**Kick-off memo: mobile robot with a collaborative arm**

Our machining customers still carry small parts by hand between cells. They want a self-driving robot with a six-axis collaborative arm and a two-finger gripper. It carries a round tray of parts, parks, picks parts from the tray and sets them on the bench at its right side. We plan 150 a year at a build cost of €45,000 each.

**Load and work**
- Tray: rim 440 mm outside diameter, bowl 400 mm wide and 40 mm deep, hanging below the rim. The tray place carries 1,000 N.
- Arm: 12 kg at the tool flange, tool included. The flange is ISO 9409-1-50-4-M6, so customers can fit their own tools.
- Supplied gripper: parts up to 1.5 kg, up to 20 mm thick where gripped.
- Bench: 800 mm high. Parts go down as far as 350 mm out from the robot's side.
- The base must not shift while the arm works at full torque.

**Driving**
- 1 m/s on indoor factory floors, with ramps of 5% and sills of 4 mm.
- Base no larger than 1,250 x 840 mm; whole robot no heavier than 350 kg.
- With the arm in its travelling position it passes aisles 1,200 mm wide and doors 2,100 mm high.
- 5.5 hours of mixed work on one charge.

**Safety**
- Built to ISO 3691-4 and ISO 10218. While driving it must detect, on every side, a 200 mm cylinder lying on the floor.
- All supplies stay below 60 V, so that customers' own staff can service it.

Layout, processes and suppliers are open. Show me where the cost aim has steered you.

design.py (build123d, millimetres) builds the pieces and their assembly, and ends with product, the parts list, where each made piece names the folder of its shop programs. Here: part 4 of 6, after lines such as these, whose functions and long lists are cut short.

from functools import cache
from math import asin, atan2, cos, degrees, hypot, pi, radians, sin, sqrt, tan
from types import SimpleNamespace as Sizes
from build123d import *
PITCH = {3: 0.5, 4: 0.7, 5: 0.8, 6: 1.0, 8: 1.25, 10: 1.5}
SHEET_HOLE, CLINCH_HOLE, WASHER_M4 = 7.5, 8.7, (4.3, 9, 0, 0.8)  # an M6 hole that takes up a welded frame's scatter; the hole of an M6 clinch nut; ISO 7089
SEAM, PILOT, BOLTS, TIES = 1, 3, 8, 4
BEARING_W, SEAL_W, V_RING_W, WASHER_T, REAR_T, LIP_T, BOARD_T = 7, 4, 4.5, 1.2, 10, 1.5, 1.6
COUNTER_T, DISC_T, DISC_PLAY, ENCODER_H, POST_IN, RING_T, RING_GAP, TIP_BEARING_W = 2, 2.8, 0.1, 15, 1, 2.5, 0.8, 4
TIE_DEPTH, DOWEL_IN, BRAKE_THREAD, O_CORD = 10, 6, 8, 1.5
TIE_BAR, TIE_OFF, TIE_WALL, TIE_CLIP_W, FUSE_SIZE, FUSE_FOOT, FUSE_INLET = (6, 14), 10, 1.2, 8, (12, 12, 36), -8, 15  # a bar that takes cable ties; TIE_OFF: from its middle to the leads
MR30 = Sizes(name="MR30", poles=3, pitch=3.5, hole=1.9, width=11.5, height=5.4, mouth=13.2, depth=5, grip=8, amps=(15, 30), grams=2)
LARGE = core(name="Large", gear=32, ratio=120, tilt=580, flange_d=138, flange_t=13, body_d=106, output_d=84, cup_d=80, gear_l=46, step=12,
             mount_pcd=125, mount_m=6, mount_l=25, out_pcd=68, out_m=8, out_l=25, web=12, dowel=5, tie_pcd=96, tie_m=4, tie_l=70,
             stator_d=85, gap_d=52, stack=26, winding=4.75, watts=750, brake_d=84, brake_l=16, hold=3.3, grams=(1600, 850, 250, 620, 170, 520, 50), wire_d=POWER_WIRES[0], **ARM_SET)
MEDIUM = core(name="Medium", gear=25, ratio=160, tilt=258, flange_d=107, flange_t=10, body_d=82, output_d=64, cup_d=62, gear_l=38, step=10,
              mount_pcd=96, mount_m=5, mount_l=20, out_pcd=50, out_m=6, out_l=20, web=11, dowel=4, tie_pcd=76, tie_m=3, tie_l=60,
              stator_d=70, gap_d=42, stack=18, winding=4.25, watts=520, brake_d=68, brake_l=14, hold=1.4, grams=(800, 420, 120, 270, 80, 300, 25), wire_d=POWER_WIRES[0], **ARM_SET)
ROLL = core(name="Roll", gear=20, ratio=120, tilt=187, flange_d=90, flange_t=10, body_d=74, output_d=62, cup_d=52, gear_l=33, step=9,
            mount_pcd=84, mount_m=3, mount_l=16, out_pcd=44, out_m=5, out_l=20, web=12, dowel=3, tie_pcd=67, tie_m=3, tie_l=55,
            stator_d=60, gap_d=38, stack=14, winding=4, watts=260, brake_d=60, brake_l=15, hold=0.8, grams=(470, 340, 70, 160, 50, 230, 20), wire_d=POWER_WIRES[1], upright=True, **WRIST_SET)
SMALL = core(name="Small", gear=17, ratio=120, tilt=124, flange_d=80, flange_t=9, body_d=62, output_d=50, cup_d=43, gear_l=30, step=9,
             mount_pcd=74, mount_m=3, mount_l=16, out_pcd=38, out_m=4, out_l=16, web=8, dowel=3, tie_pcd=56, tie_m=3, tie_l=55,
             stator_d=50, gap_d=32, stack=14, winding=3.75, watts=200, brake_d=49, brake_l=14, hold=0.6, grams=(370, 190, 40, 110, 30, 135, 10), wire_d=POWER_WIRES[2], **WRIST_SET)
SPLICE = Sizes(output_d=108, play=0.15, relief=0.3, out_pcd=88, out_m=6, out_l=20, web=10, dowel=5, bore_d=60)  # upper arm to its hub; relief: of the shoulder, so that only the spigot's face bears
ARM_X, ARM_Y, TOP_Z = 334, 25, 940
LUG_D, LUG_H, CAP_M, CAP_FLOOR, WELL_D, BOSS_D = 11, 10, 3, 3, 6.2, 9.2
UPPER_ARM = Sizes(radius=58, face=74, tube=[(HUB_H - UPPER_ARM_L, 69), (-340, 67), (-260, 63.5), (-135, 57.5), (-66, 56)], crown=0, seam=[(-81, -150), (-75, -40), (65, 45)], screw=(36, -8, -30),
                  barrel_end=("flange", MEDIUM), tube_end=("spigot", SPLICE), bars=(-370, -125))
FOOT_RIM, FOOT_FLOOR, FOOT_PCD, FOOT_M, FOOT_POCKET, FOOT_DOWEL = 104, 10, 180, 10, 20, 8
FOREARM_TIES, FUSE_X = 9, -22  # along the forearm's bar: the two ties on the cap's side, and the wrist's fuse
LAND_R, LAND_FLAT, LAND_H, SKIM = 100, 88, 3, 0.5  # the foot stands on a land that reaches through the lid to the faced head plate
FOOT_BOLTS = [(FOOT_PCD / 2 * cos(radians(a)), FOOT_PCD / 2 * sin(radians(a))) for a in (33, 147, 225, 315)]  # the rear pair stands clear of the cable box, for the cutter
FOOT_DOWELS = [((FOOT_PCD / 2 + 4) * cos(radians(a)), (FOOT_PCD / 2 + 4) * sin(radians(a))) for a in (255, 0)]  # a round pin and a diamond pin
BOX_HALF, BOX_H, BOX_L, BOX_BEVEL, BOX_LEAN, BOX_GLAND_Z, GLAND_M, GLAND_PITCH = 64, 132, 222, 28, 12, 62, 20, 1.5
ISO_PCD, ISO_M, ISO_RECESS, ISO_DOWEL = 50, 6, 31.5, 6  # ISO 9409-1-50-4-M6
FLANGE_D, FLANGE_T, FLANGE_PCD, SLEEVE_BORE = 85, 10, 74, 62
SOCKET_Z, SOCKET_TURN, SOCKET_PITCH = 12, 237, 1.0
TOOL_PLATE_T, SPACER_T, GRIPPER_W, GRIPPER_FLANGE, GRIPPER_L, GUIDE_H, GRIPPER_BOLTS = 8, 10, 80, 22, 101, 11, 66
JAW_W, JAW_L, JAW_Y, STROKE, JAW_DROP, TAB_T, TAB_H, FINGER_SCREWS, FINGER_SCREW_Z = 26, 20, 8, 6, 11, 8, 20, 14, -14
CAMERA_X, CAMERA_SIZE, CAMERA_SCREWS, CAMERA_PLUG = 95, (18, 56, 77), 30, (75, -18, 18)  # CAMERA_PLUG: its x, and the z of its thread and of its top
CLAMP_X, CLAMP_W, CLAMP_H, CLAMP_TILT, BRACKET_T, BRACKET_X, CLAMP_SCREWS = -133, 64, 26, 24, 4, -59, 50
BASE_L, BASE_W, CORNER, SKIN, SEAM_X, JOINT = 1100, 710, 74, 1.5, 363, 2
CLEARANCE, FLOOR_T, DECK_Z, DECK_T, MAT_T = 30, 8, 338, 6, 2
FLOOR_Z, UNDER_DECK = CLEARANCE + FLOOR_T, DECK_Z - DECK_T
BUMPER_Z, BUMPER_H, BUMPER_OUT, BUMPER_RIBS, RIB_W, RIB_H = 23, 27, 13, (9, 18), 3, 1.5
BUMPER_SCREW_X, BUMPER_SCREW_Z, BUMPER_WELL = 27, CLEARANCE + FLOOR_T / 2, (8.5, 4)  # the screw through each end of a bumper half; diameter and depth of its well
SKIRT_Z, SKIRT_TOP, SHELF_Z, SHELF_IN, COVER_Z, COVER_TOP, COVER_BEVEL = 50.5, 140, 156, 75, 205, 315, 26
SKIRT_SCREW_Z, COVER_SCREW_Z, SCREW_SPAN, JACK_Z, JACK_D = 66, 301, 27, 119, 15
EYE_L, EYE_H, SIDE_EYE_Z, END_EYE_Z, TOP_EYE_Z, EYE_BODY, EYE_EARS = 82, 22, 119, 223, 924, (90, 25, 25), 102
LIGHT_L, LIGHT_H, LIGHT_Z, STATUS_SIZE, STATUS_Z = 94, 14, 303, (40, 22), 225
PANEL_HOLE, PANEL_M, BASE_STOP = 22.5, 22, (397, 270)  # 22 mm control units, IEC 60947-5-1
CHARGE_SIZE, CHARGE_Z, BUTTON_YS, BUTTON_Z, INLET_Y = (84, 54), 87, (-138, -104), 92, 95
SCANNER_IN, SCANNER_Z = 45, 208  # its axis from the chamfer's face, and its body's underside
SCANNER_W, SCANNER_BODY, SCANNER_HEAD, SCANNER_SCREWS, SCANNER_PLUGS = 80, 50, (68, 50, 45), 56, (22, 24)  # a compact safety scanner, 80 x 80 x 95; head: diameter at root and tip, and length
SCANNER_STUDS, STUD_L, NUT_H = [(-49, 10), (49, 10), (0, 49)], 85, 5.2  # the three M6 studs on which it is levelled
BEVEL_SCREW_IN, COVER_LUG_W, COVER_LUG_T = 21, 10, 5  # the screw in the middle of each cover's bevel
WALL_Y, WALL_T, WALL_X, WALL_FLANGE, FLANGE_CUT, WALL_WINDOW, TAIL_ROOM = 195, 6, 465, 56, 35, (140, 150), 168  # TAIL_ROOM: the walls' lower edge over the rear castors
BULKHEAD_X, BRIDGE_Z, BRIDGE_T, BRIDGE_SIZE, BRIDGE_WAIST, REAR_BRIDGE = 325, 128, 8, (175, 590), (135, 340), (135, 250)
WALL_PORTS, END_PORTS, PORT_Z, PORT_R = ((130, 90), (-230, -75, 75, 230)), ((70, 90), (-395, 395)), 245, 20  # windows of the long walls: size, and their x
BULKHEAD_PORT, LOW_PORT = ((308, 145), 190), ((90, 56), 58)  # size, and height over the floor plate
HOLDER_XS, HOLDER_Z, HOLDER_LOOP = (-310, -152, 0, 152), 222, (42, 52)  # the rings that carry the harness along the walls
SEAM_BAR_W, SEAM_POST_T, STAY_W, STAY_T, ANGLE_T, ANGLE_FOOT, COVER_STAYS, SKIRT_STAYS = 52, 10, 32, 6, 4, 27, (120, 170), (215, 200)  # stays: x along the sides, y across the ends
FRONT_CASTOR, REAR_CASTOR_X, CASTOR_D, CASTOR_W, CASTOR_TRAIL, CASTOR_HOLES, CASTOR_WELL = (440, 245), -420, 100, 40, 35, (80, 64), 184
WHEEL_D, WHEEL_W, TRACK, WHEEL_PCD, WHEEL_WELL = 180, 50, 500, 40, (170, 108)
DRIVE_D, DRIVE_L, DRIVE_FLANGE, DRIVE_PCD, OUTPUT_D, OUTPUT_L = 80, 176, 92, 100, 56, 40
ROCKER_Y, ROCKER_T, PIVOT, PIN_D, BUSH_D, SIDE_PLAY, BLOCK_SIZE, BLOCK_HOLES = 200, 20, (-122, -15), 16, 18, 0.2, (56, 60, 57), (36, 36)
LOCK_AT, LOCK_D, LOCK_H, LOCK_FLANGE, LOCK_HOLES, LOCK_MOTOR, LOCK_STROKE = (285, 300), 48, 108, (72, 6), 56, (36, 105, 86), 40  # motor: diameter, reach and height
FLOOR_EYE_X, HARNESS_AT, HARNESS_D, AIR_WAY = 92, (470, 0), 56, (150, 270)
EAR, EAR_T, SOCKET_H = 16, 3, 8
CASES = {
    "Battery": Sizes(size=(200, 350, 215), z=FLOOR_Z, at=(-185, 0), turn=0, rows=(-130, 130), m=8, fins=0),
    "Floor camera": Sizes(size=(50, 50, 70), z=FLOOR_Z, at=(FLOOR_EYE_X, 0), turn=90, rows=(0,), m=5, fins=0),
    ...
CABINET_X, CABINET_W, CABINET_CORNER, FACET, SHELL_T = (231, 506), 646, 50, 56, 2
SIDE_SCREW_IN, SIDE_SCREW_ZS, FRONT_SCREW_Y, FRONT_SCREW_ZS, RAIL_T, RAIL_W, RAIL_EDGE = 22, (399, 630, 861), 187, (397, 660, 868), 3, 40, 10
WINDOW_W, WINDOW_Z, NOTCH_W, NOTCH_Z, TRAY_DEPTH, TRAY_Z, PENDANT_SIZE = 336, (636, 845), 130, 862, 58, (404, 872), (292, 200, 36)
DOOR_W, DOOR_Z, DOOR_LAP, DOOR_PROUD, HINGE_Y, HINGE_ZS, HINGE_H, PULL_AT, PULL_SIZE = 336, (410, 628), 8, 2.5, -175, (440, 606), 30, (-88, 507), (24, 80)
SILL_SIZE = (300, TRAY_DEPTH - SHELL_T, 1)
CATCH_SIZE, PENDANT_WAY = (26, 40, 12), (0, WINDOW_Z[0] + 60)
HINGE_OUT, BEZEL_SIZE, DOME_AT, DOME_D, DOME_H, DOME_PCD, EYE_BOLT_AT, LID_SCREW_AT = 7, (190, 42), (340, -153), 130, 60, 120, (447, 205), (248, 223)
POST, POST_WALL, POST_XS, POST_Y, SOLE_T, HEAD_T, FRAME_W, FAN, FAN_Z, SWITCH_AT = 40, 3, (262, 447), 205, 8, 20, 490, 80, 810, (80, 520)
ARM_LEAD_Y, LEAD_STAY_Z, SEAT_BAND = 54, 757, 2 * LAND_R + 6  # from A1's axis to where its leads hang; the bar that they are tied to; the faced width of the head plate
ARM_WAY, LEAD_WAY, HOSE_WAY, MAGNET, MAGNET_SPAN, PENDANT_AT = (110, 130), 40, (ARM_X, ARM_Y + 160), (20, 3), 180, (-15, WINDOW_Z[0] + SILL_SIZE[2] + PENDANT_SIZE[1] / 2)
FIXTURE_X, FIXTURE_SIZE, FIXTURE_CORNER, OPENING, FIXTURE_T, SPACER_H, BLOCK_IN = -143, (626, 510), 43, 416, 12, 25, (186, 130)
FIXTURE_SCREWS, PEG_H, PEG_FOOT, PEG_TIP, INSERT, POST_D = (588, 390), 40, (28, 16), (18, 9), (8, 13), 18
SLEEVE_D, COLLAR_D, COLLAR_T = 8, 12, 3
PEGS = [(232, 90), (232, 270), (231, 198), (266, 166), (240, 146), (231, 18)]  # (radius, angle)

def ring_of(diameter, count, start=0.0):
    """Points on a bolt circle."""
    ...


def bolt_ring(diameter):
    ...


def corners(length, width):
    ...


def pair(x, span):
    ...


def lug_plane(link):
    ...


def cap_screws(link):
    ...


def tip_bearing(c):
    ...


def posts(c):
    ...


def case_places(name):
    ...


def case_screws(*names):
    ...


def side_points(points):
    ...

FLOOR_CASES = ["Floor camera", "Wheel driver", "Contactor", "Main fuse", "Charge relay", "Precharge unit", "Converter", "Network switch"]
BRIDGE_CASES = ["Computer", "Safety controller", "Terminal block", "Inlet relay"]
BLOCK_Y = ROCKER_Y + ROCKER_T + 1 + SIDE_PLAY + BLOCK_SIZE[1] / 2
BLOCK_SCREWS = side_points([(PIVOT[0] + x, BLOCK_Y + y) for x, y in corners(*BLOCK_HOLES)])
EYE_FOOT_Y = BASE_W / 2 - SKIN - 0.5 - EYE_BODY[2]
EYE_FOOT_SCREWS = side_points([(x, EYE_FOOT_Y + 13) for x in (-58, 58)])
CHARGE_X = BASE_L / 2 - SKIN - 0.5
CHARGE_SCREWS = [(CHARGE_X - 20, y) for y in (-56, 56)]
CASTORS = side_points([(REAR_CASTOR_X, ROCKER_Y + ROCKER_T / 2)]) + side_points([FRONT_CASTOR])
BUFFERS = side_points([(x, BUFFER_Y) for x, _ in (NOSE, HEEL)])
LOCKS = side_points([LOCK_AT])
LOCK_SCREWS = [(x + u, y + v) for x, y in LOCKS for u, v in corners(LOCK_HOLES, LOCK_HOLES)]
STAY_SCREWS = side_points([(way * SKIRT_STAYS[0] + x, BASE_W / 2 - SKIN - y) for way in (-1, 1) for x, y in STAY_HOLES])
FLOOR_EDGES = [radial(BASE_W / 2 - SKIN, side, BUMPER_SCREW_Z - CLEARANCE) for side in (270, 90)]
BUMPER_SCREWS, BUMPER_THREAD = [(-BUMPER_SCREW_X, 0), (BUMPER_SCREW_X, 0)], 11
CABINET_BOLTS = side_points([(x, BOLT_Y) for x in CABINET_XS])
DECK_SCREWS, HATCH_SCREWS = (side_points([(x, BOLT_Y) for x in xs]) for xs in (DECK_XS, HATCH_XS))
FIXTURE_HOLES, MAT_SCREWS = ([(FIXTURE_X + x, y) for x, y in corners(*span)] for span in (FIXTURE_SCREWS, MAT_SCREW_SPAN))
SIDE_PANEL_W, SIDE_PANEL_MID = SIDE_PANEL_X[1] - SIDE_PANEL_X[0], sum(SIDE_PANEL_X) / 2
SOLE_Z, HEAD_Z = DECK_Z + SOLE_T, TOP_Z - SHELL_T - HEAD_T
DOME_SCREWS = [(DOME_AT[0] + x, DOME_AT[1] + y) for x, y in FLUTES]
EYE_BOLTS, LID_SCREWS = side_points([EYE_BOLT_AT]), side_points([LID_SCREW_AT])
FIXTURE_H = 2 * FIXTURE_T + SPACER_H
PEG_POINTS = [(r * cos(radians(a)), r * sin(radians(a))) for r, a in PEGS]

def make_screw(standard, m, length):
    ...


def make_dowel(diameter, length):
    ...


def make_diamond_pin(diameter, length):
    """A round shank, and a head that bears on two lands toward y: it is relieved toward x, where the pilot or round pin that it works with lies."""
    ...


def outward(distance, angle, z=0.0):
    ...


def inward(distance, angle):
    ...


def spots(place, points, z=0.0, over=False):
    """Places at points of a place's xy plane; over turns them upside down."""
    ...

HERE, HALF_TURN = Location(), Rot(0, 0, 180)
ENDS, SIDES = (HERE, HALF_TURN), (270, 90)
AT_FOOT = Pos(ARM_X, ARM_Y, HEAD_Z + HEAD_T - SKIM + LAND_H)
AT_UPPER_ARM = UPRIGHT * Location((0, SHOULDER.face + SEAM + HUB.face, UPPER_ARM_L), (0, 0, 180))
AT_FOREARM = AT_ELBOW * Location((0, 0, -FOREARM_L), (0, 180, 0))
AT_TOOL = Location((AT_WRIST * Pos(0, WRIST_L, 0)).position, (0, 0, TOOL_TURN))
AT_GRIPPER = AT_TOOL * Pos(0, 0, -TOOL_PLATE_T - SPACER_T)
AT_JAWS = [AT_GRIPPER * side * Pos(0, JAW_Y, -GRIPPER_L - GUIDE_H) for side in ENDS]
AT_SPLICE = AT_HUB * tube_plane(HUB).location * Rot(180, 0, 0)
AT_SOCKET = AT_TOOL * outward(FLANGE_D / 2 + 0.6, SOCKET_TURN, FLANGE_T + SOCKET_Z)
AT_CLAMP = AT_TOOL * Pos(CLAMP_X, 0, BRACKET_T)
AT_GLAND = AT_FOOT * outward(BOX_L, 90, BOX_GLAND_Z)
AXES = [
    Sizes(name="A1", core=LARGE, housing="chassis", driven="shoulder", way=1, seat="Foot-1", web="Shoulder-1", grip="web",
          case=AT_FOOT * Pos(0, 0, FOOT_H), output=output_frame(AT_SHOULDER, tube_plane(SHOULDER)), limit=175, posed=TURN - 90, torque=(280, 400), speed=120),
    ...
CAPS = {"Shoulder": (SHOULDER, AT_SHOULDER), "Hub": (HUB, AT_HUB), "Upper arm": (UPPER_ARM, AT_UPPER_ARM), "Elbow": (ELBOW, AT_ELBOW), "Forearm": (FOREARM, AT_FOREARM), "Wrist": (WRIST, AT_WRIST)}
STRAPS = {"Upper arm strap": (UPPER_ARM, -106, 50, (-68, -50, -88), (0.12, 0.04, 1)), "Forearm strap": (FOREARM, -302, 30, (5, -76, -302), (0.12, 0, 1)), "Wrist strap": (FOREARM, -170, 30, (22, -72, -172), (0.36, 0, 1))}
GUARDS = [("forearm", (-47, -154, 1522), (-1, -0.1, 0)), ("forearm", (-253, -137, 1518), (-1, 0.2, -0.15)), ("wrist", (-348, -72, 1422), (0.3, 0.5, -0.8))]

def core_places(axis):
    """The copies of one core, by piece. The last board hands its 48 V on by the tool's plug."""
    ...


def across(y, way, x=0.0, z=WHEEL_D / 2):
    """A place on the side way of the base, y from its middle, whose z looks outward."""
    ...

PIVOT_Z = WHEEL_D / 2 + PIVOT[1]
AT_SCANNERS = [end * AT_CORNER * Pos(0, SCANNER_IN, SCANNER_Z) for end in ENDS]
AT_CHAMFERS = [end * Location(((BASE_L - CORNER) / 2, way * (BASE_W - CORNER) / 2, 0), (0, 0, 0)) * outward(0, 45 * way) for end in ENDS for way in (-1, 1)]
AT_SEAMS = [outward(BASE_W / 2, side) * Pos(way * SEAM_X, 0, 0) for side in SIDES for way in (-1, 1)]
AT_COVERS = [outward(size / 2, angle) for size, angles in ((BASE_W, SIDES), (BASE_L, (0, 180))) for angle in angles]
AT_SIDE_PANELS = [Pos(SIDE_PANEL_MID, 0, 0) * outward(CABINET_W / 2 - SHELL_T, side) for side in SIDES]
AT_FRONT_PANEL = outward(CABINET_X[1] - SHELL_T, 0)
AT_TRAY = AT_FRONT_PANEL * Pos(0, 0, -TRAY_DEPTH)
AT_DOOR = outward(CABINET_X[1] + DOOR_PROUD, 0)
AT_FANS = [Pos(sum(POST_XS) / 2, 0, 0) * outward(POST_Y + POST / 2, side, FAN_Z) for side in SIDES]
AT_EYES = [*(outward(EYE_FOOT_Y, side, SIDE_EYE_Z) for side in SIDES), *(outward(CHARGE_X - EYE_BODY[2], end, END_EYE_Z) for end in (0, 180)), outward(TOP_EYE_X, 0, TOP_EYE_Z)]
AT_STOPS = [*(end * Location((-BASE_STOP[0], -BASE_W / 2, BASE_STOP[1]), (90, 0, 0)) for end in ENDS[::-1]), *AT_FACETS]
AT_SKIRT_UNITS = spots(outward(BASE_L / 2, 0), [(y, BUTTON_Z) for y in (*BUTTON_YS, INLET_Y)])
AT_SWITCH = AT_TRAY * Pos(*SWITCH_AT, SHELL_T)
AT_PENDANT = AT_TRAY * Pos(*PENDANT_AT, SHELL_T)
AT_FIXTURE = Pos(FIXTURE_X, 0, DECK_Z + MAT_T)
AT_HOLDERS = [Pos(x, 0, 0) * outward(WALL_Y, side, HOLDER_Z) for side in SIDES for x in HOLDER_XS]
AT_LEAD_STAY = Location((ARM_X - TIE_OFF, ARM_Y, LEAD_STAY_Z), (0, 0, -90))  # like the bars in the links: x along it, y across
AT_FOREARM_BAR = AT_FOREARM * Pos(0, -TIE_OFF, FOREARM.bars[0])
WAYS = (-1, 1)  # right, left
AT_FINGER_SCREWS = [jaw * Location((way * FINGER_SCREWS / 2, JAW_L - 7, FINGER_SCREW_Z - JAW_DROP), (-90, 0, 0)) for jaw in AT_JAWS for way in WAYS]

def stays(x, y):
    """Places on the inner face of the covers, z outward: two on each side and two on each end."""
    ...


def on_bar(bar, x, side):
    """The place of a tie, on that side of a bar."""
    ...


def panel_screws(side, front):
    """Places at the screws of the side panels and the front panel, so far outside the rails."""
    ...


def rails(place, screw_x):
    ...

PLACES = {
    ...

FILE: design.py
    "End edging": [outward(WALL_Y, side, PORT_Z) * Pos(x, 0, 0) for side in SIDES for x in END_PORTS[1]],
    "Bulkhead edging": [outward(BULKHEAD_X, end, FLOOR_Z + BULKHEAD_PORT[1]) for end in (0, 180)],
    "Low edging": [outward(BULKHEAD_X, 0, FLOOR_Z + LOW_PORT[1]) * Rot(0, 180, 0) * Pos(0, 0, WALL_T)],
    "Harness holder": AT_HOLDERS,
    "Holder screw": [place * Pos(0, 0, EAR_T) for place in AT_HOLDERS],
    "Skirt post": [seam * Pos(0, 0, -SKIN - SEAM_POST_T) for seam in AT_SEAMS],
    "Skirt stay": [place * Pos(0, 0, -STAY_T) for place in stays(*SKIRT_STAYS)[4:]],
    "Side stay": [place * Location((0, FLOOR_Z, 0), (0, 180, 0)) for place in stays(*SKIRT_STAYS)[:4]],
    "Jack plug": [seam * Pos(0, JACK_Z, -SKIN) for seam in AT_SEAMS],
    "Deck": [Pos(0, 0, UNDER_DECK)],
    "Harness bush": spots(HERE, [HARNESS_AT], UNDER_DECK, True),
    "Deck screw": spots(HERE, DECK_SCREWS, DECK_Z),
    "Hatch": [Pos(0, 0, UNDER_DECK)],
    "Hatch screw": spots(HERE, HATCH_SCREWS, DECK_Z),
    "Deck mat": [Pos(0, 0, DECK_Z)],
    "Cover hanger": [seam * Pos(0, 0, -SKIN) * Rot(0, 180, 0) for seam in AT_SEAMS],
    "Cover stay": [place * Rot(0, 180, 0) for place in stays(*COVER_STAYS)],
    "Cover lug": [place * Location((-COVER_LUG_W / 2, 0, 0), (0, 90, 0)) for place in AT_COVERS],
    "Bevel screw": [place * Location((0, COVER_TOP + BEVEL_SCREW_IN, -BEVEL_SCREW_IN), (-45, 0, 0)) for place in AT_COVERS],
    "Mat screw": spots(HERE, MAT_SCREWS, DECK_Z + MAT_T),
    "Castor plate": spots(HERE, CASTORS, BRIDGE_Z),
    "Castor fork": spots(HERE, CASTORS, BRIDGE_Z),
    "Castor wheel": [Location((x - CASTOR_TRAIL, y, CASTOR_D / 2), (90, 0, 0)) for x, y in CASTORS],
    "Castor screw": [p for place in spots(HERE, CASTORS) for p in spots(place, corners(*CASTOR_HOLES), BRIDGE_Z - 5, True)],
    "Rocker": [Location((0, way * (ROCKER_Y + ROCKER_T / 2) + ROCKER_T / 2, WHEEL_D / 2), (90, 0, 0)) for way in WAYS],
    "Castor seat": spots(HERE, CASTORS[:2], BRIDGE_Z),
    "Pivot pin": [across(ROCKER_Y, way, PIVOT[0], PIVOT_Z) for way in WAYS],
    "Pivot block": [Pos(PIVOT[0], way * BLOCK_Y, FLOOR_Z) for way in WAYS],
    "Pivot bush": [across(BLOCK_Y, way, PIVOT[0], PIVOT_Z) * Rot(turn, 0, 0) * Pos(0, 0, BLOCK_SIZE[1] / 2) for way in WAYS for turn in (0, 180)],
    "Pin clip": [across(BLOCK_Y + BLOCK_SIZE[1] / 2 + 1.02 + SIDE_PLAY, way, PIVOT[0], PIVOT_Z) for way in WAYS],
    "Block screw": spots(HERE, BLOCK_SCREWS, FLOOR_Z + BLOCK_SIZE[2]),
    "Buffer": spots(HERE, BUFFERS, FLOOR_Z),

    "Lock case": spots(HERE, LOCKS, FLOOR_Z),
    "Lock ram": spots(HERE, LOCKS, FLOOR_Z),
    "Lock screw": spots(HERE, LOCK_SCREWS, FLOOR_Z + LOCK_FLANGE[1]),
    "Drive case": [Location((0, way * ROCKER_Y, WHEEL_D / 2), (0, 0, 90 + 90 * way)) * Rot(90, 0, 0) for way in WAYS],
    "Drive output": [across(ROCKER_Y, way) for way in WAYS],
    "Drive screw": [p for way in WAYS for p in spots(across(ROCKER_Y, way), ring_of(DRIVE_PCD, 4, 45), -8, True)],
    "Wheel": [across(TRACK / 2, way) for way in WAYS],
    "Wheel screw": [p for way in WAYS for p in spots(across(ROCKER_Y + OUTPUT_L, way), ring_of(WHEEL_PCD, 6), 10)],
    **{name: case_places(name) for name in CASES},
    "Battery screw": case_screws("Battery"),
    "Case screw": case_screws(*FLOOR_CASES, *BRIDGE_CASES),
    "Controller screw": case_screws("Arm controller"),
    "Charge block": [Pos(CHARGE_X, 0, FLOOR_Z)],
    "Charge plate": [outward(CHARGE_X - 5, 0, CHARGE_Z + way * 13) for way in WAYS],
    "Floor screw": spots(HERE, EYE_FOOT_SCREWS + STAY_SCREWS, FLOOR_Z + ANGLE_T) + spots(HERE, CHARGE_SCREWS, FLOOR_Z + 4),
    "Side eye bracket": [outward(EYE_FOOT_Y - ANGLE_T, side, FLOOR_Z) for side in SIDES],
    "End eye bracket": [outward(CHARGE_X - EYE_BODY[2], end, UNDER_DECK) * Rot(180, 0, 0) for end in (0, 180)],
    "Depth camera": AT_EYES,
    "Eye screw": [p for eye in AT_EYES for p in spots(eye, [(way * EYE_EARS / 2, 0) for way in WAYS], 3)],
    "Scanner": AT_SCANNERS,
    "Scanner bracket": [place * Pos(0, 0, SCANNER_BODY) for place in AT_SCANNERS],
    "Scanner screw": [p for place in AT_SCANNERS for p in spots(place, corners(SCANNER_SCREWS, SCANNER_SCREWS), SCANNER_BODY + ANGLE_T)],
    "Scanner stud": [p for place in AT_SCANNERS for p in spots(place, SCANNER_STUDS, UNDER_DECK - SCANNER_Z)],
    "Stud nut": [p for z in (SCANNER_BODY + ANGLE_T, SCANNER_BODY - NUT_H) for place in AT_SCANNERS for p in spots(place, SCANNER_STUDS, z)],
    "Scanner mat": [end * Pos(SEAM_X + JOINT, SHELF_Z - SKIRT_TOP + 2 - BASE_W / 2, SHELF_Z) for end in ENDS],
    "Side cover": [inward(BASE_W / 2, side) for side in SIDES],
    "Side skirt": [inward(BASE_W / 2, side) for side in SIDES],
    "End cover": [inward(BASE_L / 2, end) for end in (0, 180)],
    "Front skirt": [inward(BASE_L / 2, 0)],
    "Rear skirt": [inward(BASE_L / 2, 180)],
    "Side roof": [end * Pos(0, 0, COVER_Z) for end in ENDS],
    "End roof": [end * Pos(0, 0, COVER_Z) for end in ENDS],
    "Cover screw": [p for z in (SKIRT_SCREW_Z, COVER_SCREW_Z) for seam in AT_SEAMS for p in spots(seam, [(way * SCREW_SPAN / 2, z) for way in WAYS])],
    "Bumper": [end * Pos(0, 0, BUMPER_Z) for end in ENDS],
    "Bumper screw": [p for edge in FLOOR_EDGES for p in spots(Pos(0, 0, CLEARANCE) * edge.location, BUMPER_SCREWS, SKIN + BUMPER_OUT - BUMPER_WELL[1])],
    "Light strip": [place * Pos(0, LIGHT_Z, -SKIN) for place in AT_CHAMFERS],
    "Stop collar": AT_STOPS,
    "Stop button": [place * Pos(0, 0, 1) for place in AT_STOPS],
    "Push button": AT_SKIRT_UNITS[:2],
    "Charge inlet": AT_SKIRT_UNITS[2:],
    "Main switch": [AT_SWITCH],
    "Panel nut": [place * Pos(0, 0, -4 - t) for place, t in zip([*AT_STOPS, *AT_SKIRT_UNITS, AT_SWITCH], [SKIN] * 2 + [SHELL_T] * 2 + [SKIN] * 3 + [SHELL_T])],
    "Sole plate": [Pos(0, 0, DECK_Z)],
    "Cabinet post": spots(HERE, side_points([(x, POST_Y) for x in POST_XS]), SOLE_Z),
    "Head plate": [Pos(0, 0, HEAD_Z)],
    "Cabinet bolt": spots(HERE, CABINET_BOLTS, SOLE_Z),
    "Cabinet nut": spots(HERE, CABINET_BOLTS, UNDER_DECK - WALL_T, True),
    "Fan plate": AT_FANS,
    "Lead stay": [outward(ARM_X - TIE_OFF - TIE_BAR[0] / 2, 0, LEAD_STAY_Z)],
    "Fan": [place * Pos(0, 0, ANGLE_T) for place in AT_FANS],
    "Fan screw": [p for place in AT_FANS for p in spots(place, corners(71.5, 71.5), ANGLE_T + 25)],
    "Cabinet shell": [inward(CABINET_X[1], 0)],
    "Cabinet lid": [Pos(0, 0, TOP_Z - SHELL_T)],
    "Lid screw": spots(HERE, LID_SCREWS, TOP_Z),
    "Side rail": [p for place in AT_SIDE_PANELS for p in rails(place, SIDE_PANEL_W / 2 - SIDE_SCREW_IN)],
    "Front rail": rails(AT_FRONT_PANEL, FRONT_SCREW_Y),
    "Side panel": AT_SIDE_PANELS,
    "Front panel": [AT_FRONT_PANEL],
    "Clinch nut": [place * Rot(180, 0, 0) for place in panel_screws(-RAIL_T, -RAIL_T)],
    "Panel screw": panel_screws(SKIN, SHELL_T),
    "Pendant tray": [AT_TRAY],
    "Tray shelf": [Location((CABINET_X[1] - TRAY_DEPTH, 0, z), (0, 0, -90)) for z in (WINDOW_Z[0] - SHELL_T, TRAY_Z[1] - 4)],
    "Sill mat": [Location((CABINET_X[1] - SHELL_T - SILL_SIZE[1] / 2, PENDANT_AT[0], WINDOW_Z[0]), (0, 0, 90))],
    "Pendant": [AT_PENDANT],
    "Pendant magnet": spots(AT_PENDANT, [(way * MAGNET_SPAN / 2, 0) for way in WAYS]),
    "Pendant bush": spots(AT_TRAY, [PENDANT_WAY], 0, True),
    "Door": [AT_DOOR],
    "Door pull": [AT_DOOR * Pos(*PULL_AT, SHELL_T)],
    "Door catch": [AT_DOOR * Pos(WINDOW_W / 2 + 2, sum(DOOR_Z) / 2, 0)],
    "Hinge leaf": [Pos(CABINET_X[1] + HINGE_OUT, HINGE_Y, z) for z in HINGE_ZS],
    "Hinge knuckle": [Pos(CABINET_X[1] + HINGE_OUT, HINGE_Y, z) for z in HINGE_ZS],
    "Camera bezel": [outward(CABINET_X[1], 0, TOP_Z - BEZEL_SIZE[1] / 2)],
    "Lid bush": [Pos(*HOSE_WAY, TOP_Z)],
    "Radio": [Pos(*DOME_AT, TOP_Z)],
    "Dome": [Pos(*DOME_AT, TOP_Z)],
    "Dome screw": spots(HERE, DOME_SCREWS, TOP_Z + CAP_FLOOR),
    "Eye bolt": [Location((*at, TOP_Z), (0, 0, turn)) for at, turn in zip(EYE_BOLTS, (85, 15))],
    "Fixture base": [AT_FIXTURE],
    "Fixture block": [AT_FIXTURE * Pos(0, 0, FIXTURE_T + SPACER_H / 2) * Rot(*turn) * Pos(0, 0, -SPACER_H / 2) for turn in ((0, 0, 0), (180, 0, 0), (0, 180, 0), (0, 0, 180))],
    "Fixture post": spots(AT_FIXTURE, PEG_POINTS, FIXTURE_T),
    "Fixture top": [AT_FIXTURE * Pos(0, 0, FIXTURE_T + SPACER_H)],
    "Peg": [AT_FIXTURE * Rot(0, 0, angle) * Pos(r, 0, FIXTURE_H) for r, angle in PEGS],
    "Peg insert": spots(AT_FIXTURE, PEG_POINTS, FIXTURE_H),
    "Peg screw": spots(AT_FIXTURE, PEG_POINTS, 0, True),
    "Fixture sleeve": spots(AT_FIXTURE, corners(*FIXTURE_SCREWS)),
    "Fixture screw": spots(AT_FIXTURE, corners(*FIXTURE_SCREWS), FIXTURE_H + COLLAR_T),
    "Foot": [AT_FOOT],
    "Foot dowel": spots(AT_FOOT, FOOT_DOWELS[:1], -LAND_H - 12),
    "Foot diamond pin": [AT_FOOT * Plane((*FOOT_DOWELS[1], -LAND_H - 12), Vector(FOOT_DOWELS[1]) - Vector(FOOT_DOWELS[0]), (0, 0, 1)).location],
    "Foot screw": spots(AT_FOOT, FOOT_BOLTS, FOOT_FLOOR),
    "Hose gland": [AT_GLAND],
    **{name: [place] for name, place in zip(("Shoulder", "Arm hub", "Upper arm", "Elbow", "Forearm", "Wrist"), (place for _, place in CAPS.values()))},
    **{f"{name} {part}": [place] for name, (_, place) in CAPS.items() for part in ("cap", "gasket")},
    "Cap screw": [p for link, place in CAPS.values() for p in spots(place * lug_plane(link).location, cap_screws(link), CAP_FLOOR)],
    "Splice screw": spots(AT_SPLICE, bolt_ring(SPLICE.out_pcd), PILOT + SPLICE.web),
    "Splice dowel": spots(AT_SPLICE, [(SPLICE.out_pcd / 2, 0)], PILOT - DOWEL_IN),
    "Arm lead tie": [on_bar(AT_LEAD_STAY, -ARM_LEAD_Y, -1), on_bar(AT_LEAD_STAY, 0, 1), *(AT_UPPER_ARM * Location((0, 0, z), (0, turn, 0)) for z, turn in zip(UPPER_ARM.bars, (180, 0)))],
    "Wrist lead tie": [on_bar(AT_FOREARM_BAR, 0, 1), on_bar(AT_FOREARM_BAR, -FOREARM_TIES, -1), on_bar(AT_FOREARM_BAR, FOREARM_TIES, -1)],
    "Wrist fuse": [on_bar(AT_FOREARM_BAR, FUSE_X, -1)],
    "Tool sleeve": [AT_TOOL * Pos(0, 0, FLANGE_T)],
    "Tool socket": [AT_SOCKET],
    "Tool flange": [AT_TOOL],
    "Flange screw": spots(AT_TOOL, ring_of(FLANGE_PCD, 4), 0, True),
    "Tool dowel": spots(AT_TOOL, [(ISO_PCD / 2, 0)], -6),
    "Tool plate": [AT_TOOL * Pos(0, 0, -TOOL_PLATE_T)],
    "Tool screw": spots(AT_TOOL, ring_of(ISO_PCD, 4, 45), -TOOL_PLATE_T, True),
    "Gripper spacer": [AT_GRIPPER],
    "Gripper": [AT_GRIPPER],
    "Gripper screw": spots(AT_GRIPPER, corners(GRIPPER_BOLTS, GRIPPER_BOLTS), -GRIPPER_FLANGE, True),
    "Jaw": AT_JAWS,
    "Finger": [jaw * Pos(0, 0, -JAW_DROP) for jaw in AT_JAWS],
    "Finger washer": AT_FINGER_SCREWS,
    "Finger screw": [place * Pos(0, 0, WASHER_M4[3]) for place in AT_FINGER_SCREWS],
    "Tool camera": [AT_TOOL * Pos(CAMERA_X, 0, -TOOL_PLATE_T)],
    "Camera plug": [AT_TOOL * Pos(CAMERA_PLUG[0], 0, 0)],
    "Camera screw": spots(AT_TOOL, pair(CAMERA_X, CAMERA_SCREWS)),
    "Hose bracket": [AT_TOOL],
    "Hose clamp": [AT_CLAMP],
    "Bracket screw": spots(AT_TOOL, pair(CLAMP_X, CLAMP_SCREWS), 0, True) + spots(AT_TOOL, pair(BRACKET_X, 24), BRACKET_T),
    "Upper arm strap": [AT_UPPER_ARM],
    "Forearm strap": [AT_FOREARM],
    "Wrist strap": [AT_FOREARM],
    "Hose guard": [Plane(at, z_dir=heading).location for _, at, heading in GUARDS],
}
for axis in AXES:
    axis.copies = {}
    for part, places in core_places(axis).items():
        name = f"{axis.core.name} {part}"
        axis.copies[part] = [f"{name}-{len(PLACES.get(name, ())) + k + 1}" for k in range(len(places))]
        PLACES.setdefault(name, []).extend(places)

CORES = (LARGE, MEDIUM, ROLL, SMALL)
# All screws in the arm, the rockers and the wheels are set with a medium thread locker.
SCREWS = {
    "Deck screw": ("ISO10642", 6, 12), "Hatch screw": ("ISO10642", 6, 12), "Castor screw": ("ISO4762", 8, 14), "Block screw": ("ISO4762", 8, 65), "Drive screw": ("ISO4762", 6, 20), "Wheel screw": ("ISO4762", 6, 20),
    "Battery screw": ("ISO4762", 8, 12), "Case screw": ("ISO4762", 5, 10), "Holder screw": ("ISO4762", 5, 10), "Controller screw": ("ISO4762", 6, 10), "Floor screw": ("ISO4762", 5, 10), "Eye screw": ("ISO4762", 4, 8),
    "Scanner screw": ("ISO4762", 5, 10), "Lock screw": ("ISO4762", 6, 14), "Bumper screw": ("ISO7380", 4, 20), "Cover screw": ("ISO7380", 6, 10), "Bevel screw": ("ISO7380", 4, 6), "Mat screw": ("ISO7380", 4, 8), "Cabinet bolt": ("ISO4762", 8, 30), "Fan screw": ("ISO4762", 4, 30), "Lid screw": ("ISO7380", 5, 12),
    "Panel screw": ("ISO7380", 6, 10), "Dome screw": ("ISO4762", 4, 16), "Peg screw": ("ISO10642", 6, 60), "Fixture screw": ("ISO4762", 6, 60), "Foot screw": ("ISO4762", FOOT_M, 30),
    "Cap screw": ("ISO4762", CAP_M, 12), "Splice screw": ("ISO4762", SPLICE.out_m, SPLICE.out_l), "Flange screw": ("ISO10642", 4, 18), "Tool screw": ("ISO10642", ISO_M, 18),
    "Gripper screw": ("ISO4762", 5, 40), "Finger screw": ("ISO4762", 4, 12), "Camera screw": ("ISO4762", 4, 16), "Bracket screw": ("ISO4762", 5, 12),
    **{f"{c.name} {part} screw": ("ISO4762", *size) for c in CORES for part, size in (("tie", (c.tie_m, c.tie_l)), ("board", (3, 25)), ("mount", (c.mount_m, c.mount_l)), ("output", (c.out_m, c.out_l)))},
}
DOWELS = {"Foot dowel": (FOOT_DOWEL, 24), "Splice dowel": (SPLICE.dowel, 12), "Tool dowel": (ISO_DOWEL, 14), **{f"{c.name} dowel": (c.dowel, 2 * DOWEL_IN) for c in CORES if c is not SMALL}}
DIAMOND_PINS = {"Foot diamond pin": DOWELS["Foot dowel"], "Small dowel": (SMALL.dowel, 2 * DOWEL_IN), **{f"{c.name} seat dowel": (c.dowel, 2 * DOWEL_IN) for c in CORES}}


def copies(name, piece):
    return [place * piece for place in PLACES[name]]


def screws(name):
    return copies(name, make_screw(*SCREWS[name]))


def dowels(name):
    return copies(name, make_dowel(*DOWELS[name]))


def diamond_pins(name):
    return copies(name, make_diamond_pin(*DIAMOND_PINS[name]))


# ================================================================ pieces
WHITE, GREY, BLACK = "#ecece9 paint", "dark grey paint", "black plastic"
SHEET, PLATE, BAR, CAST = "steel DC01", "mild steel S235", "aluminium 6061-T6", "aluminium A356"
EDGINGS = {"Wall edging": WALL_PORTS[0], "End edging": END_PORTS[0], "Bulkhead edging": BULKHEAD_PORT[0], "Low edging": LOW_PORT[0]}
BRIGHT_SCREWS = ("Cover screw", "Bumper screw", "Bevel screw", "Mat screw", "Panel screw", "Lid screw", "Dome screw", "Fixture screw", "Foot screw")


def made(material, finish, *names):
    return {name: {"folder": name.lower().replace(" ", "_"), "material": material, "finish": finish} for name in names}


def bought(what, finish, grams, **more):
    return {"bought": what, "finish": finish, "grams": grams, **more}


def grommet(hole):
    return bought(f"cable grommet for a {hole:g} mm hole", "black rubber", max(1, round(hole / 6)), material="rubber EPDM")


def threads(m, points, z0, z1, male=False, pitch=None):
    return [{"male": male, "d": m, "pitch": pitch or PITCH[m], "from": [x, y, z0], "to": [x, y, z1]} for x, y in points]


def side_threads(m, xs, y0, y1, z):
    return [{"male": False, "d": m, "pitch": PITCH[m], "from": [x, y0, z], "to": [x, y1, z]} for x in xs]


def plug_thread(male, x, length, z):
    return [{"male": male, "d": 8, "pitch": SOCKET_PITCH, "from": [x, 0, z], "to": [x + length, 0, z]}]


def core_pieces(c):
    n, top = c.name, SEAM + PILOT
    gear = f"strain wave reducer unit size {c.gear}, {c.ratio}:1, hollow shaft, with sealed crossed-roller bearing for {c.tilt} N m of tilt"
    motor = f"frameless brushless motor {c.stator_d} x {c.stack}, 48 V {c.watts} W"
    brake, encoder = f"spring-applied disc brake {c.brake_d} mm, {c.hold} N m, 48 V 8 W", f"dual magnetic ring encoder {c.ring_d} mm, 3.3 V, 17 bit at the motor and 20 bit absolute at the output"
    tip = "ball bearing {} ZZ, {} x {} x {}".format(c.tip_bearing, *tip_bearing(c))
    case, output, wave, stator, rotor, coil, plate = c.grams
    rating = "{:g} mm pitch, 60 V {} A, {} A peak".format(c.power.pitch, *c.power.amps)
    grip = lambda hole: bought(f"slit strain relief insert for a {hole:g} mm hole", "black rubber", round(hole / 6), material="rubber EPDM")
    linings = {"cable bush": grommet(c.bore_d + 1), "board bush": grommet(c.tip_d), "web grip": grip(c.bore_d + 1), "board grip": grip(c.tip_d)}
    return {
        **made(BAR, "aluminium", f"{n} motor carrier", f"{n} rear flange"), **made("steel C45", "blackened steel", f"{n} input shaft"), **made("stainless steel 303", "stainless steel", f"{n} cable tube"),
        f"{n} drive board": {"folder": f"{c.board}_drive_board", "material": "FR4", "finish": "green plastic"},
        **{f"{n} motor {half}": bought("{} plug and board socket, {} A, {} A peak".format(MR30.name, *MR30.amps), "#e0b020 plastic", MR30.grams, material="PA6") for half in ("socket", "plug")},
        f"{n} power socket": bought(f"{'upright' if c.upright else 'angled'} two-pole board socket, {rating}", "grey plastic", c.power.grams, material="PA6"),
        **{f"{n} {use} plug": bought(f"one-pole crimp plug with latch, keyed for {pole}, {rating}", finish, c.power.grams / 2, material="PA6") for use, pole, finish in (("power", "plus", "#b82020 plastic"), ("return", "minus", BLACK))},
        **{f"{n} {part}": piece for part, piece in linings.items() if f"{n} {part}" in PLACES},
        f"{n} reducer case": bought(gear, "steel", case, threads=threads(c.tie_m, ring_of(c.tie_pcd, TIES, 45), c.gear_z, c.gear_z + TIE_DEPTH)),
        f"{n} reducer output": bought(gear, "steel", output, threads=threads(c.out_m, bolt_ring(c.out_pcd), top, top - c.out_l + c.web - 2)),
        f"{n} wave generator": bought(gear, "steel", wave),
        f"{n} stator": bought(motor, "copper", stator), f"{n} rotor": bought(motor, "blackened steel", rotor),
        f"{n} brake": bought(brake, "zinc steel", coil, threads=threads(3, posts(c), c.brake_z + POST_IN, c.brake_z + POST_IN + BRAKE_THREAD)),
        f"{n} brake disc": bought(brake, "blackened steel", plate), f"{n} brake hub": bought(brake, "steel", 10),
        f"{n} encoder head": bought(encoder, "aluminium", 15), f"{n} motor ring": bought(encoder, "blackened steel", 8), f"{n} output ring": bought(encoder, "blackened steel", 10),
        f"{n} inner ring": {"bought": f"BEARING {c.bearing}"}, f"{n} outer ring": {"bought": f"BEARING {c.bearing}"}, f"{n} tip inner ring": bought(tip, "steel", 1.5), f"{n} tip outer ring": bought(tip, "steel", 2.5),
        f"{n} wave washer": bought(f"wave spring washer for a {c.bearing_d} mm bearing", "steel", 1, material="spring steel"),
        f"{n} shaft seal": bought(f"shaft seal {c.shaft_d} x {c.seal_d} x {SEAL_W} NBR", "black rubber", 2, material="rubber NBR"),
        f"{n} V-ring": bought(f"V-ring seal for a {c.tube_d} mm shaft, NBR", "black rubber", 1, material="rubber NBR"), f"{n} lead sleeve": grommet(c.lead_hole),
        f"{n} O-ring": {"bought": f"ORING {c.cup_d + 2.5:g}x{O_CORD}"},
    }

def all_pieces():
    barrel = lambda length: threads(PANEL_M, [(0, 0)], 0, -length, True, 1)
    drive, castor = "wheel drive 48 V 600 W: servo motor, brake, encoder and planetary gearbox 20:1", "swivel castor 100 x 40 with polyurethane wheel, 250 kg"
    gripper, hinge, charge = "parallel gripper 48 V 140 N, 24 mm stroke: servo motor with brake, rack and pinion", "weld-on hinge 30 mm", "charging contact block 60 V 40 A"
    lock = "floor lock 24 V 90 W, 1000 N, 40 mm stroke, static holding load 3000 N: linear actuator with self-locking Tr 12 x 2 lead screw, bronze nut, thrust bearing, guided ram, rubber pad, driver and end switches"
    pieces = {
        **made(PLATE, GREY, "Floor plate", "Right wall", "Left wall", "Bulkhead", "Front bridge", "Rear bridge", "Bumper rail", "Skirt post", "Skirt stay", "Side stay", "Rocker", "Castor seat"),
        **made(PLATE, GREY, "Sole plate", "Cabinet post", "Head plate", "Fan plate", "Lead stay", "Side eye bracket"),
        **made(PLATE, WHITE, "Deck", "Cover hanger", "Cover stay", "Cover lug", "End eye bracket", "Scanner bracket", "Side rail", "Front rail"), **made(PLATE, "black paint", "Hose bracket"),
        **made(SHEET, WHITE, "Side cover", "Side skirt", "End cover", "Front skirt", "Rear skirt", "Side roof", "End roof", "Cabinet shell", "Cabinet lid", "Side panel", "Front panel", "Pendant tray", "Tray shelf", "Door", "Camera bezel"),
        **made("rubber NBR", "#3a4452 rubber", "Deck mat"), **made("rubber EPDM", "black rubber", "Scanner mat", "Sill mat"),
        **made("alloy steel 42CrMo4", "blackened steel", "Pivot pin"), **made(BAR, "aluminium", "Hatch", "Pivot block", "Tool plate"),
        **made("acetal (POM)", "#d6dddf plastic", "Fixture base", "Fixture top", "Fixture block", "Fixture post"), **made("acetal (POM)", "#e0603a plastic", "Gripper spacer"),
        **made("PA12", "#d6dddf plastic", "Peg"), **made("PA12", "#e3d08a plastic", "Finger"), **made("PC-ABS", WHITE, "Dome", *(f"{name} cap" for name in CAPS)),
        **made(CAST, WHITE, "Foot", "Shoulder", "Arm hub", "Upper arm", "Elbow", "Forearm", "Wrist"), **made(BAR, "#8d9294 paint", "Tool sleeve", "Tool flange"),
        **{name: {"bought": f"{standard} M{m}x{length}", **({"finish": "stainless steel"} if name in BRIGHT_SCREWS else {})} for name, (standard, m, length) in SCREWS.items()},
        **{name: {"bought": f"ISO2338 {d}x{length}"} for name, (d, length) in DOWELS.items()},
        **{name: bought(f"diamond locating pin {d} x {length}, hardened and ground, press-fit shank", "steel", round(0.005 * d * d * length, 1), material="tool steel O1") for name, (d, length) in DIAMOND_PINS.items()},
        "Peg insert": bought("knurled threaded insert M6 x 13 for plastics", "brass", 2, material="brass C360", threads=threads(6, [(0, 0)], 0, INSERT[1])),
        "Jack plug": bought("blanking screw M10", BLACK, 2, material="PA6", threads=threads(10, [(0, 0)], 0, -SEAM_POST_T, True)),
        "Castor plate": bought(castor, "zinc steel", 550), "Castor fork": bought(castor, "zinc steel", 750), "Castor wheel": bought(castor, "#8a3a22 plastic", 900),
        "Pivot bush": bought("flanged plain bush 16 x 18 x 17, steel-backed PTFE", "bronze", 8, material="phosphor bronze"), "Pin clip": {"bought": "DIN6799 12"},
        "Buffer": bought("rubber buffer 25 x 15 with an M6 x 8 stud", "black rubber", 20, material="rubber NR", threads=threads(6, [(0, 0)], 0, -FLOOR_T, True)),
        "Lock case": bought(lock, "dark grey paint", 850), "Lock ram": bought(lock, "steel", 350),
        "Drive case": bought(drive, "black paint", 5200), "Drive output": bought(drive, "steel", 900, threads=threads(6, ring_of(WHEEL_PCD, 6), OUTPUT_L, OUTPUT_L - 14)),
        "Wheel": bought("drive wheel 180 x 50, polyurethane on aluminium", "#d8642a plastic", 1700),
        "Battery": bought("lithium iron phosphate battery 51.2 V 42 Ah with management board, protection, thermistors, shunt, CAN port, warning contact and an input for a key switch", "#27456e paint", 27000),
        "Floor camera": bought("floor code camera 24 V 4 W", BLACK, 250), "Wheel driver": bought("servo driver 48 V 15 A, 45 A peak, with safe torque off, and logic and brake output on 24 V", "aluminium", 750),
        "Contactor": bought("safety contactor 48 V 150 A, 24 V coil", BLACK, 400), "Main fuse": bought("fuse holder 80 V: 100 A main fuse, 15 A for the converter, 2 A for the standby rail, 40 A and 25 A for charging", BLACK, 180),
        "Charge relay": bought("DC relay 60 V 50 A, 24 V coil", BLACK, 110), "Precharge unit": bought("precharge relay with 10 ohm 50 W resistor, 60 V, 24 V coil", BLACK, 150),
        "Inlet relay": bought("DC relay 60 V 30 A, 48 V coil", BLACK, 110), "Network switch": bought("Ethernet switch, 8 ports, 24 V 5 W", "dark grey paint", 300),
        **{name: bought(f"edge protection profile for {WALL_T} mm plate, cut to length for a {size[0]} x {size[1]} window", "black rubber", round(sum(size) / 16), material="rubber EPDM") for name, size in EDGINGS.items()},
        "Harness holder": bought("cable bundle holder {} x {} with snap closure".format(*HOLDER_LOOP), BLACK, 8, material="PA6"),
        **{name: bought(f"cable tie 3.6 mm on an edge clip for {TIE_BAR[0]} mm", BLACK, 1, material="PA6") for name in ("Arm lead tie", "Wrist lead tie")},
        "Wrist fuse": bought(f"in-line holder with a 58 V 20 A blade fuse, on an edge clip for {TIE_BAR[0]} mm", BLACK, 8, material="PA6"),
        "Converter": bought("DC-DC converter 48 V to 24 V 480 W", "aluminium", 950), "Computer": bought("navigation computer 24 V 45 W with inertial sensor, Ethernet, CAN and light ports", "dark grey paint", 1900),
        "Safety controller": bought("two-channel safety controller 24 V 10 W", "#e6c229 plastic", 520), "Terminal block": bought("fused distribution block 48 V 125 A and 24 V 20 A", "grey plastic", 450),
        "Arm controller": bought("arm controller 48 V 30 A, 60 A peak, with two-channel safety unit, braking shunt and fans, logic and accessory ports on 24 V", "dark grey paint", 11000),
        "Charge block": bought(charge, "#17141f plastic", 300), "Charge plate": bought(charge, "#3a3440 paint", 25),
        "Depth camera": bought("depth camera 5 V 3 W", BLACK, 90),
        "Scanner": bought("safety laser scanner 80 x 80 x 95, 270 degrees, PL d, with Ethernet, 24 V 6 W", "#2b3442 plastic", 800, threads=threads(5, corners(SCANNER_SCREWS, SCANNER_SCREWS), SCANNER_BODY, SCANNER_BODY - 8)),
        "Scanner stud": bought("weld stud ISO 13918 M6 x 85", "zinc steel", 16, material=PLATE, threads=threads(6, [(0, 0)], -2, -STUD_L, True)), "Stud nut": {"bought": "ISO4032 M6"},
        "Bumper": bought("switching safety edge 27 x 12, made to length, 24 V", "black rubber", 550, material="rubber EPDM"), "Light strip": bought("addressable LED status strip 24 V 2 W", "#9a9fb0 plastic", 15),
        "Stop button": bought("emergency stop button 22 mm, two break contacts, 24 V", "#c8202c plastic", 40, threads=barrel(14)), "Stop collar": bought("stop collar 22 x 44", "#f0c018 plastic", 2, material="ABS"),
        "Push button": bought("push button 22 mm, 24 V", "stainless steel", 35, threads=barrel(14)), "Charge inlet": bought("charging socket 22 mm, 60 V 20 A, with pilot and interlock contacts and cap", "nickel", 70, threads=barrel(14)),
        "Main switch": bought("key switch 22 mm, two poles, 60 V", "#c8202c plastic", 70, threads=barrel(14)), "Panel nut": bought("panel nut M22 x 1", "nickel", 6, material="brass C360", threads=threads(PANEL_M, [(0, 0)], 0, 4, pitch=1)),
        "Fan": bought("fan 80 x 25, 24 V 2 W", BLACK, 85), "Pendant": bought("teach pendant 24 V 12 W", "#1b1c20 plastic", 1100),
        "Pendant magnet": {"bought": "MAGNET {}x{}".format(*MAGNET)}, "Cabinet nut": {"bought": "ISO7040 M8"}, "Clinch nut": {"bought": "CLINCH M6"}, "Finger washer": {"bought": "ISO7089 M4"},
        "Lid bush": grommet(LEAD_WAY), "Harness bush": grommet(HARNESS_D), "Pendant bush": grommet(PANEL_HOLE), "Fixture sleeve": bought("flanged spacer tube 8 x 6.2 x 51", "stainless steel", 10, material="stainless steel 304"),
        "Door pull": bought("flush snap-in pull", BLACK, 25, material="PA6"), "Door catch": bought("magnetic catch 12 N", BLACK, 30), "Hinge leaf": bought(hinge, "grey paint", 12, material=PLATE), "Hinge knuckle": bought(hinge, "grey paint", 8, material=PLATE),
        "Radio": bought("wireless module with antennas, 24 V 5 W", BLACK, 160), "Eye bolt": bought("eye bolt DIN 580 M10", "stainless steel", 110, material="stainless steel 304", threads=threads(10, [(0, 0)], 0, -17, True)),
        "Hose gland": bought("conduit elbow for 42 mm hose", BLACK, 70, material="PA6", threads=threads(GLAND_M, [(0, 0)], 0, -10, True, GLAND_PITCH)), "Hose guard": bought("split protector ring, screwed shut in the corrugations of a 42 mm hose", "#26292c plastic", 40, material="PA6"),
        "Hose clamp": bought("swivel hose clamp 42 mm", "#202326 plastic", 140, material="PA6", threads=threads(5, pair(0, CLAMP_SCREWS), 0, 12)),
        **{name: bought(f"hook-and-loop strap {width} mm with hose holder, {name.lower()} size", "#17171a fabric", 70, material="fabric") for name, (_, _, width, _, _) in STRAPS.items()},
        **{f"{name} gasket": bought(f"self-adhesive EPDM foam strip 2.3 x 1.5, cut to the {name.lower()} cap's length", "grey rubber", 1, material="foam") for name in CAPS},
        "Tool socket": bought("M8 socket, 4 poles, 60 V 4 A", BLACK, 8, threads=threads(8, [(0, 0)], 0, -10, True, SOCKET_PITCH)),
        "Gripper": bought(gripper, "#aeb8ba paint", 1000), "Jaw": bought(gripper, "steel", 70, threads=side_threads(4, (-FINGER_SCREWS / 2, FINGER_SCREWS / 2), TAB_T, 0, FINGER_SCREW_Z - JAW_DROP)),
        "Tool camera": bought("smart camera 24 V 5 W", "#d8c52a paint", 150, threads=threads(4, pair(0, CAMERA_SCREWS), 0, -10) + plug_thread(False, -CAMERA_SIZE[0] / 2, 7, CAMERA_PLUG[1] + TOOL_PLATE_T)),
        "Camera plug": bought("angled M8 plug, 8 poles", BLACK, 8, threads=plug_thread(True, CAMERA_X - CAMERA_SIZE[0] / 2 - CAMERA_PLUG[0], 6, CAMERA_PLUG[1])),
    }
    for c in CORES:
        pieces.update(core_pieces(c))
    return pieces


# ================================================================ bodies, joins and joints
def named(name, *numbers):
    """The copies of a piece: those numbered, or all."""
    return [f"{name}-{k}" for k in numbers or range(1, len(PLACES[name]) + 1)]


def share(name, k, parts):
    """The k-th of so many equal shares of a piece's copies, from 1."""
    count = len(PLACES[name]) // parts
    return named(name)[(k - 1) * count:k * count]


def every(*names):
    return [copy for name in names for copy in named(name)]


def of(axis, *parts):
    return [copy for part in parts for copy in axis.copies.get(part, ())]


def point(place, *local):
    return [round(v, 3) + 0.0 for v in (place * Pos(*(local or (0, 0, 0)))).position]


def heading(place, *local):
    return [round(b - a, 6) + 0.0 for a, b in zip(place.position, (place * Pos(*(local or (0, 0, 1)))).position)]


def place_of(copy):
    name, _, k = copy.rpartition("-")
    return PLACES[name][int(k) - 1]


SIDE_NAMES = {1: "right", 2: "left"}
ROTOR_PARTS = ("input shaft", "rotor", "wave generator", "brake hub", "brake disc", "motor ring", "inner ring")
OUTPUT_PARTS = ("reducer output", "cable tube", "tip inner ring", "output ring", "output screw", "dowel", "V-ring", "cable bush", "web grip")
POWER_PLUGS = ("power plug", "return plug")


def all_bodies():
    bodies = {
        "chassis": ["Floor plate-1"],
        "shoulder": every("Shoulder", "Shoulder cap", "Shoulder gasket") + share("Cap screw", 1, 6),
        "upper arm": every("Arm hub", "Hub cap", "Hub gasket", "Upper arm", "Upper arm cap", "Upper arm gasket", "Splice screw", "Splice dowel", "Upper arm strap") + share("Cap screw", 2, 6) + share("Cap screw", 3, 6) + share("Arm lead tie", 2, 2),
        "elbow": every("Elbow", "Elbow cap", "Elbow gasket") + share("Cap screw", 4, 6),
        "forearm": every("Forearm", "Forearm cap", "Forearm gasket", "Forearm strap", "Wrist strap", "Wrist lead tie", "Wrist fuse") + share("Cap screw", 5, 6) + named("Hose guard", 1, 2),
        "wrist": every("Wrist", "Wrist cap", "Wrist gasket") + share("Cap screw", 6, 6) + named("Hose guard", 3),
        "tool": every("Tool sleeve", "Tool socket", "Tool flange", "Flange screw", "Tool dowel", "Tool plate", "Tool screw", "Gripper spacer", "Gripper", "Gripper screw", "Tool camera", "Camera plug", "Camera screw",
                      "Hose bracket", "Hose clamp", "Bracket screw"),
        "door": every("Door", "Door pull", "Hinge knuckle"),
    }
    for axis in AXES:
        bodies[f"{axis.name} rotor"] = of(axis, *ROTOR_PARTS)
        bodies[axis.driven] += of(axis, *OUTPUT_PARTS)
        bodies[axis.housing] += of(axis, *(part for part in axis.copies if part not in ROTOR_PARTS + OUTPUT_PARTS))
    for k, side in SIDE_NAMES.items():
        bodies[f"{side} rocker"] = [f"{name}-{k}" for name in ("Rocker", "Castor seat", "Castor plate", "Pivot pin", "Pin clip", "Drive case")] + share("Drive screw", k, 2) + share("Castor screw", k, 4)
        bodies[f"{side} lock"] = [f"Lock ram-{k}"]
        bodies[f"{side} wheel"] = [f"Wheel-{k}", f"Drive output-{k}", *share("Wheel screw", k, 2)]
        bodies[f"jaw {k}"] = [f"Jaw-{k}", f"Finger-{k}", *share("Finger screw", k, 2), *share("Finger washer", k, 2)]
    for k in range(1, 5):
        bodies[f"castor fork {k}"], bodies[f"castor wheel {k}"] = [f"Castor fork-{k}"], [f"Castor wheel-{k}"]
    return bodies
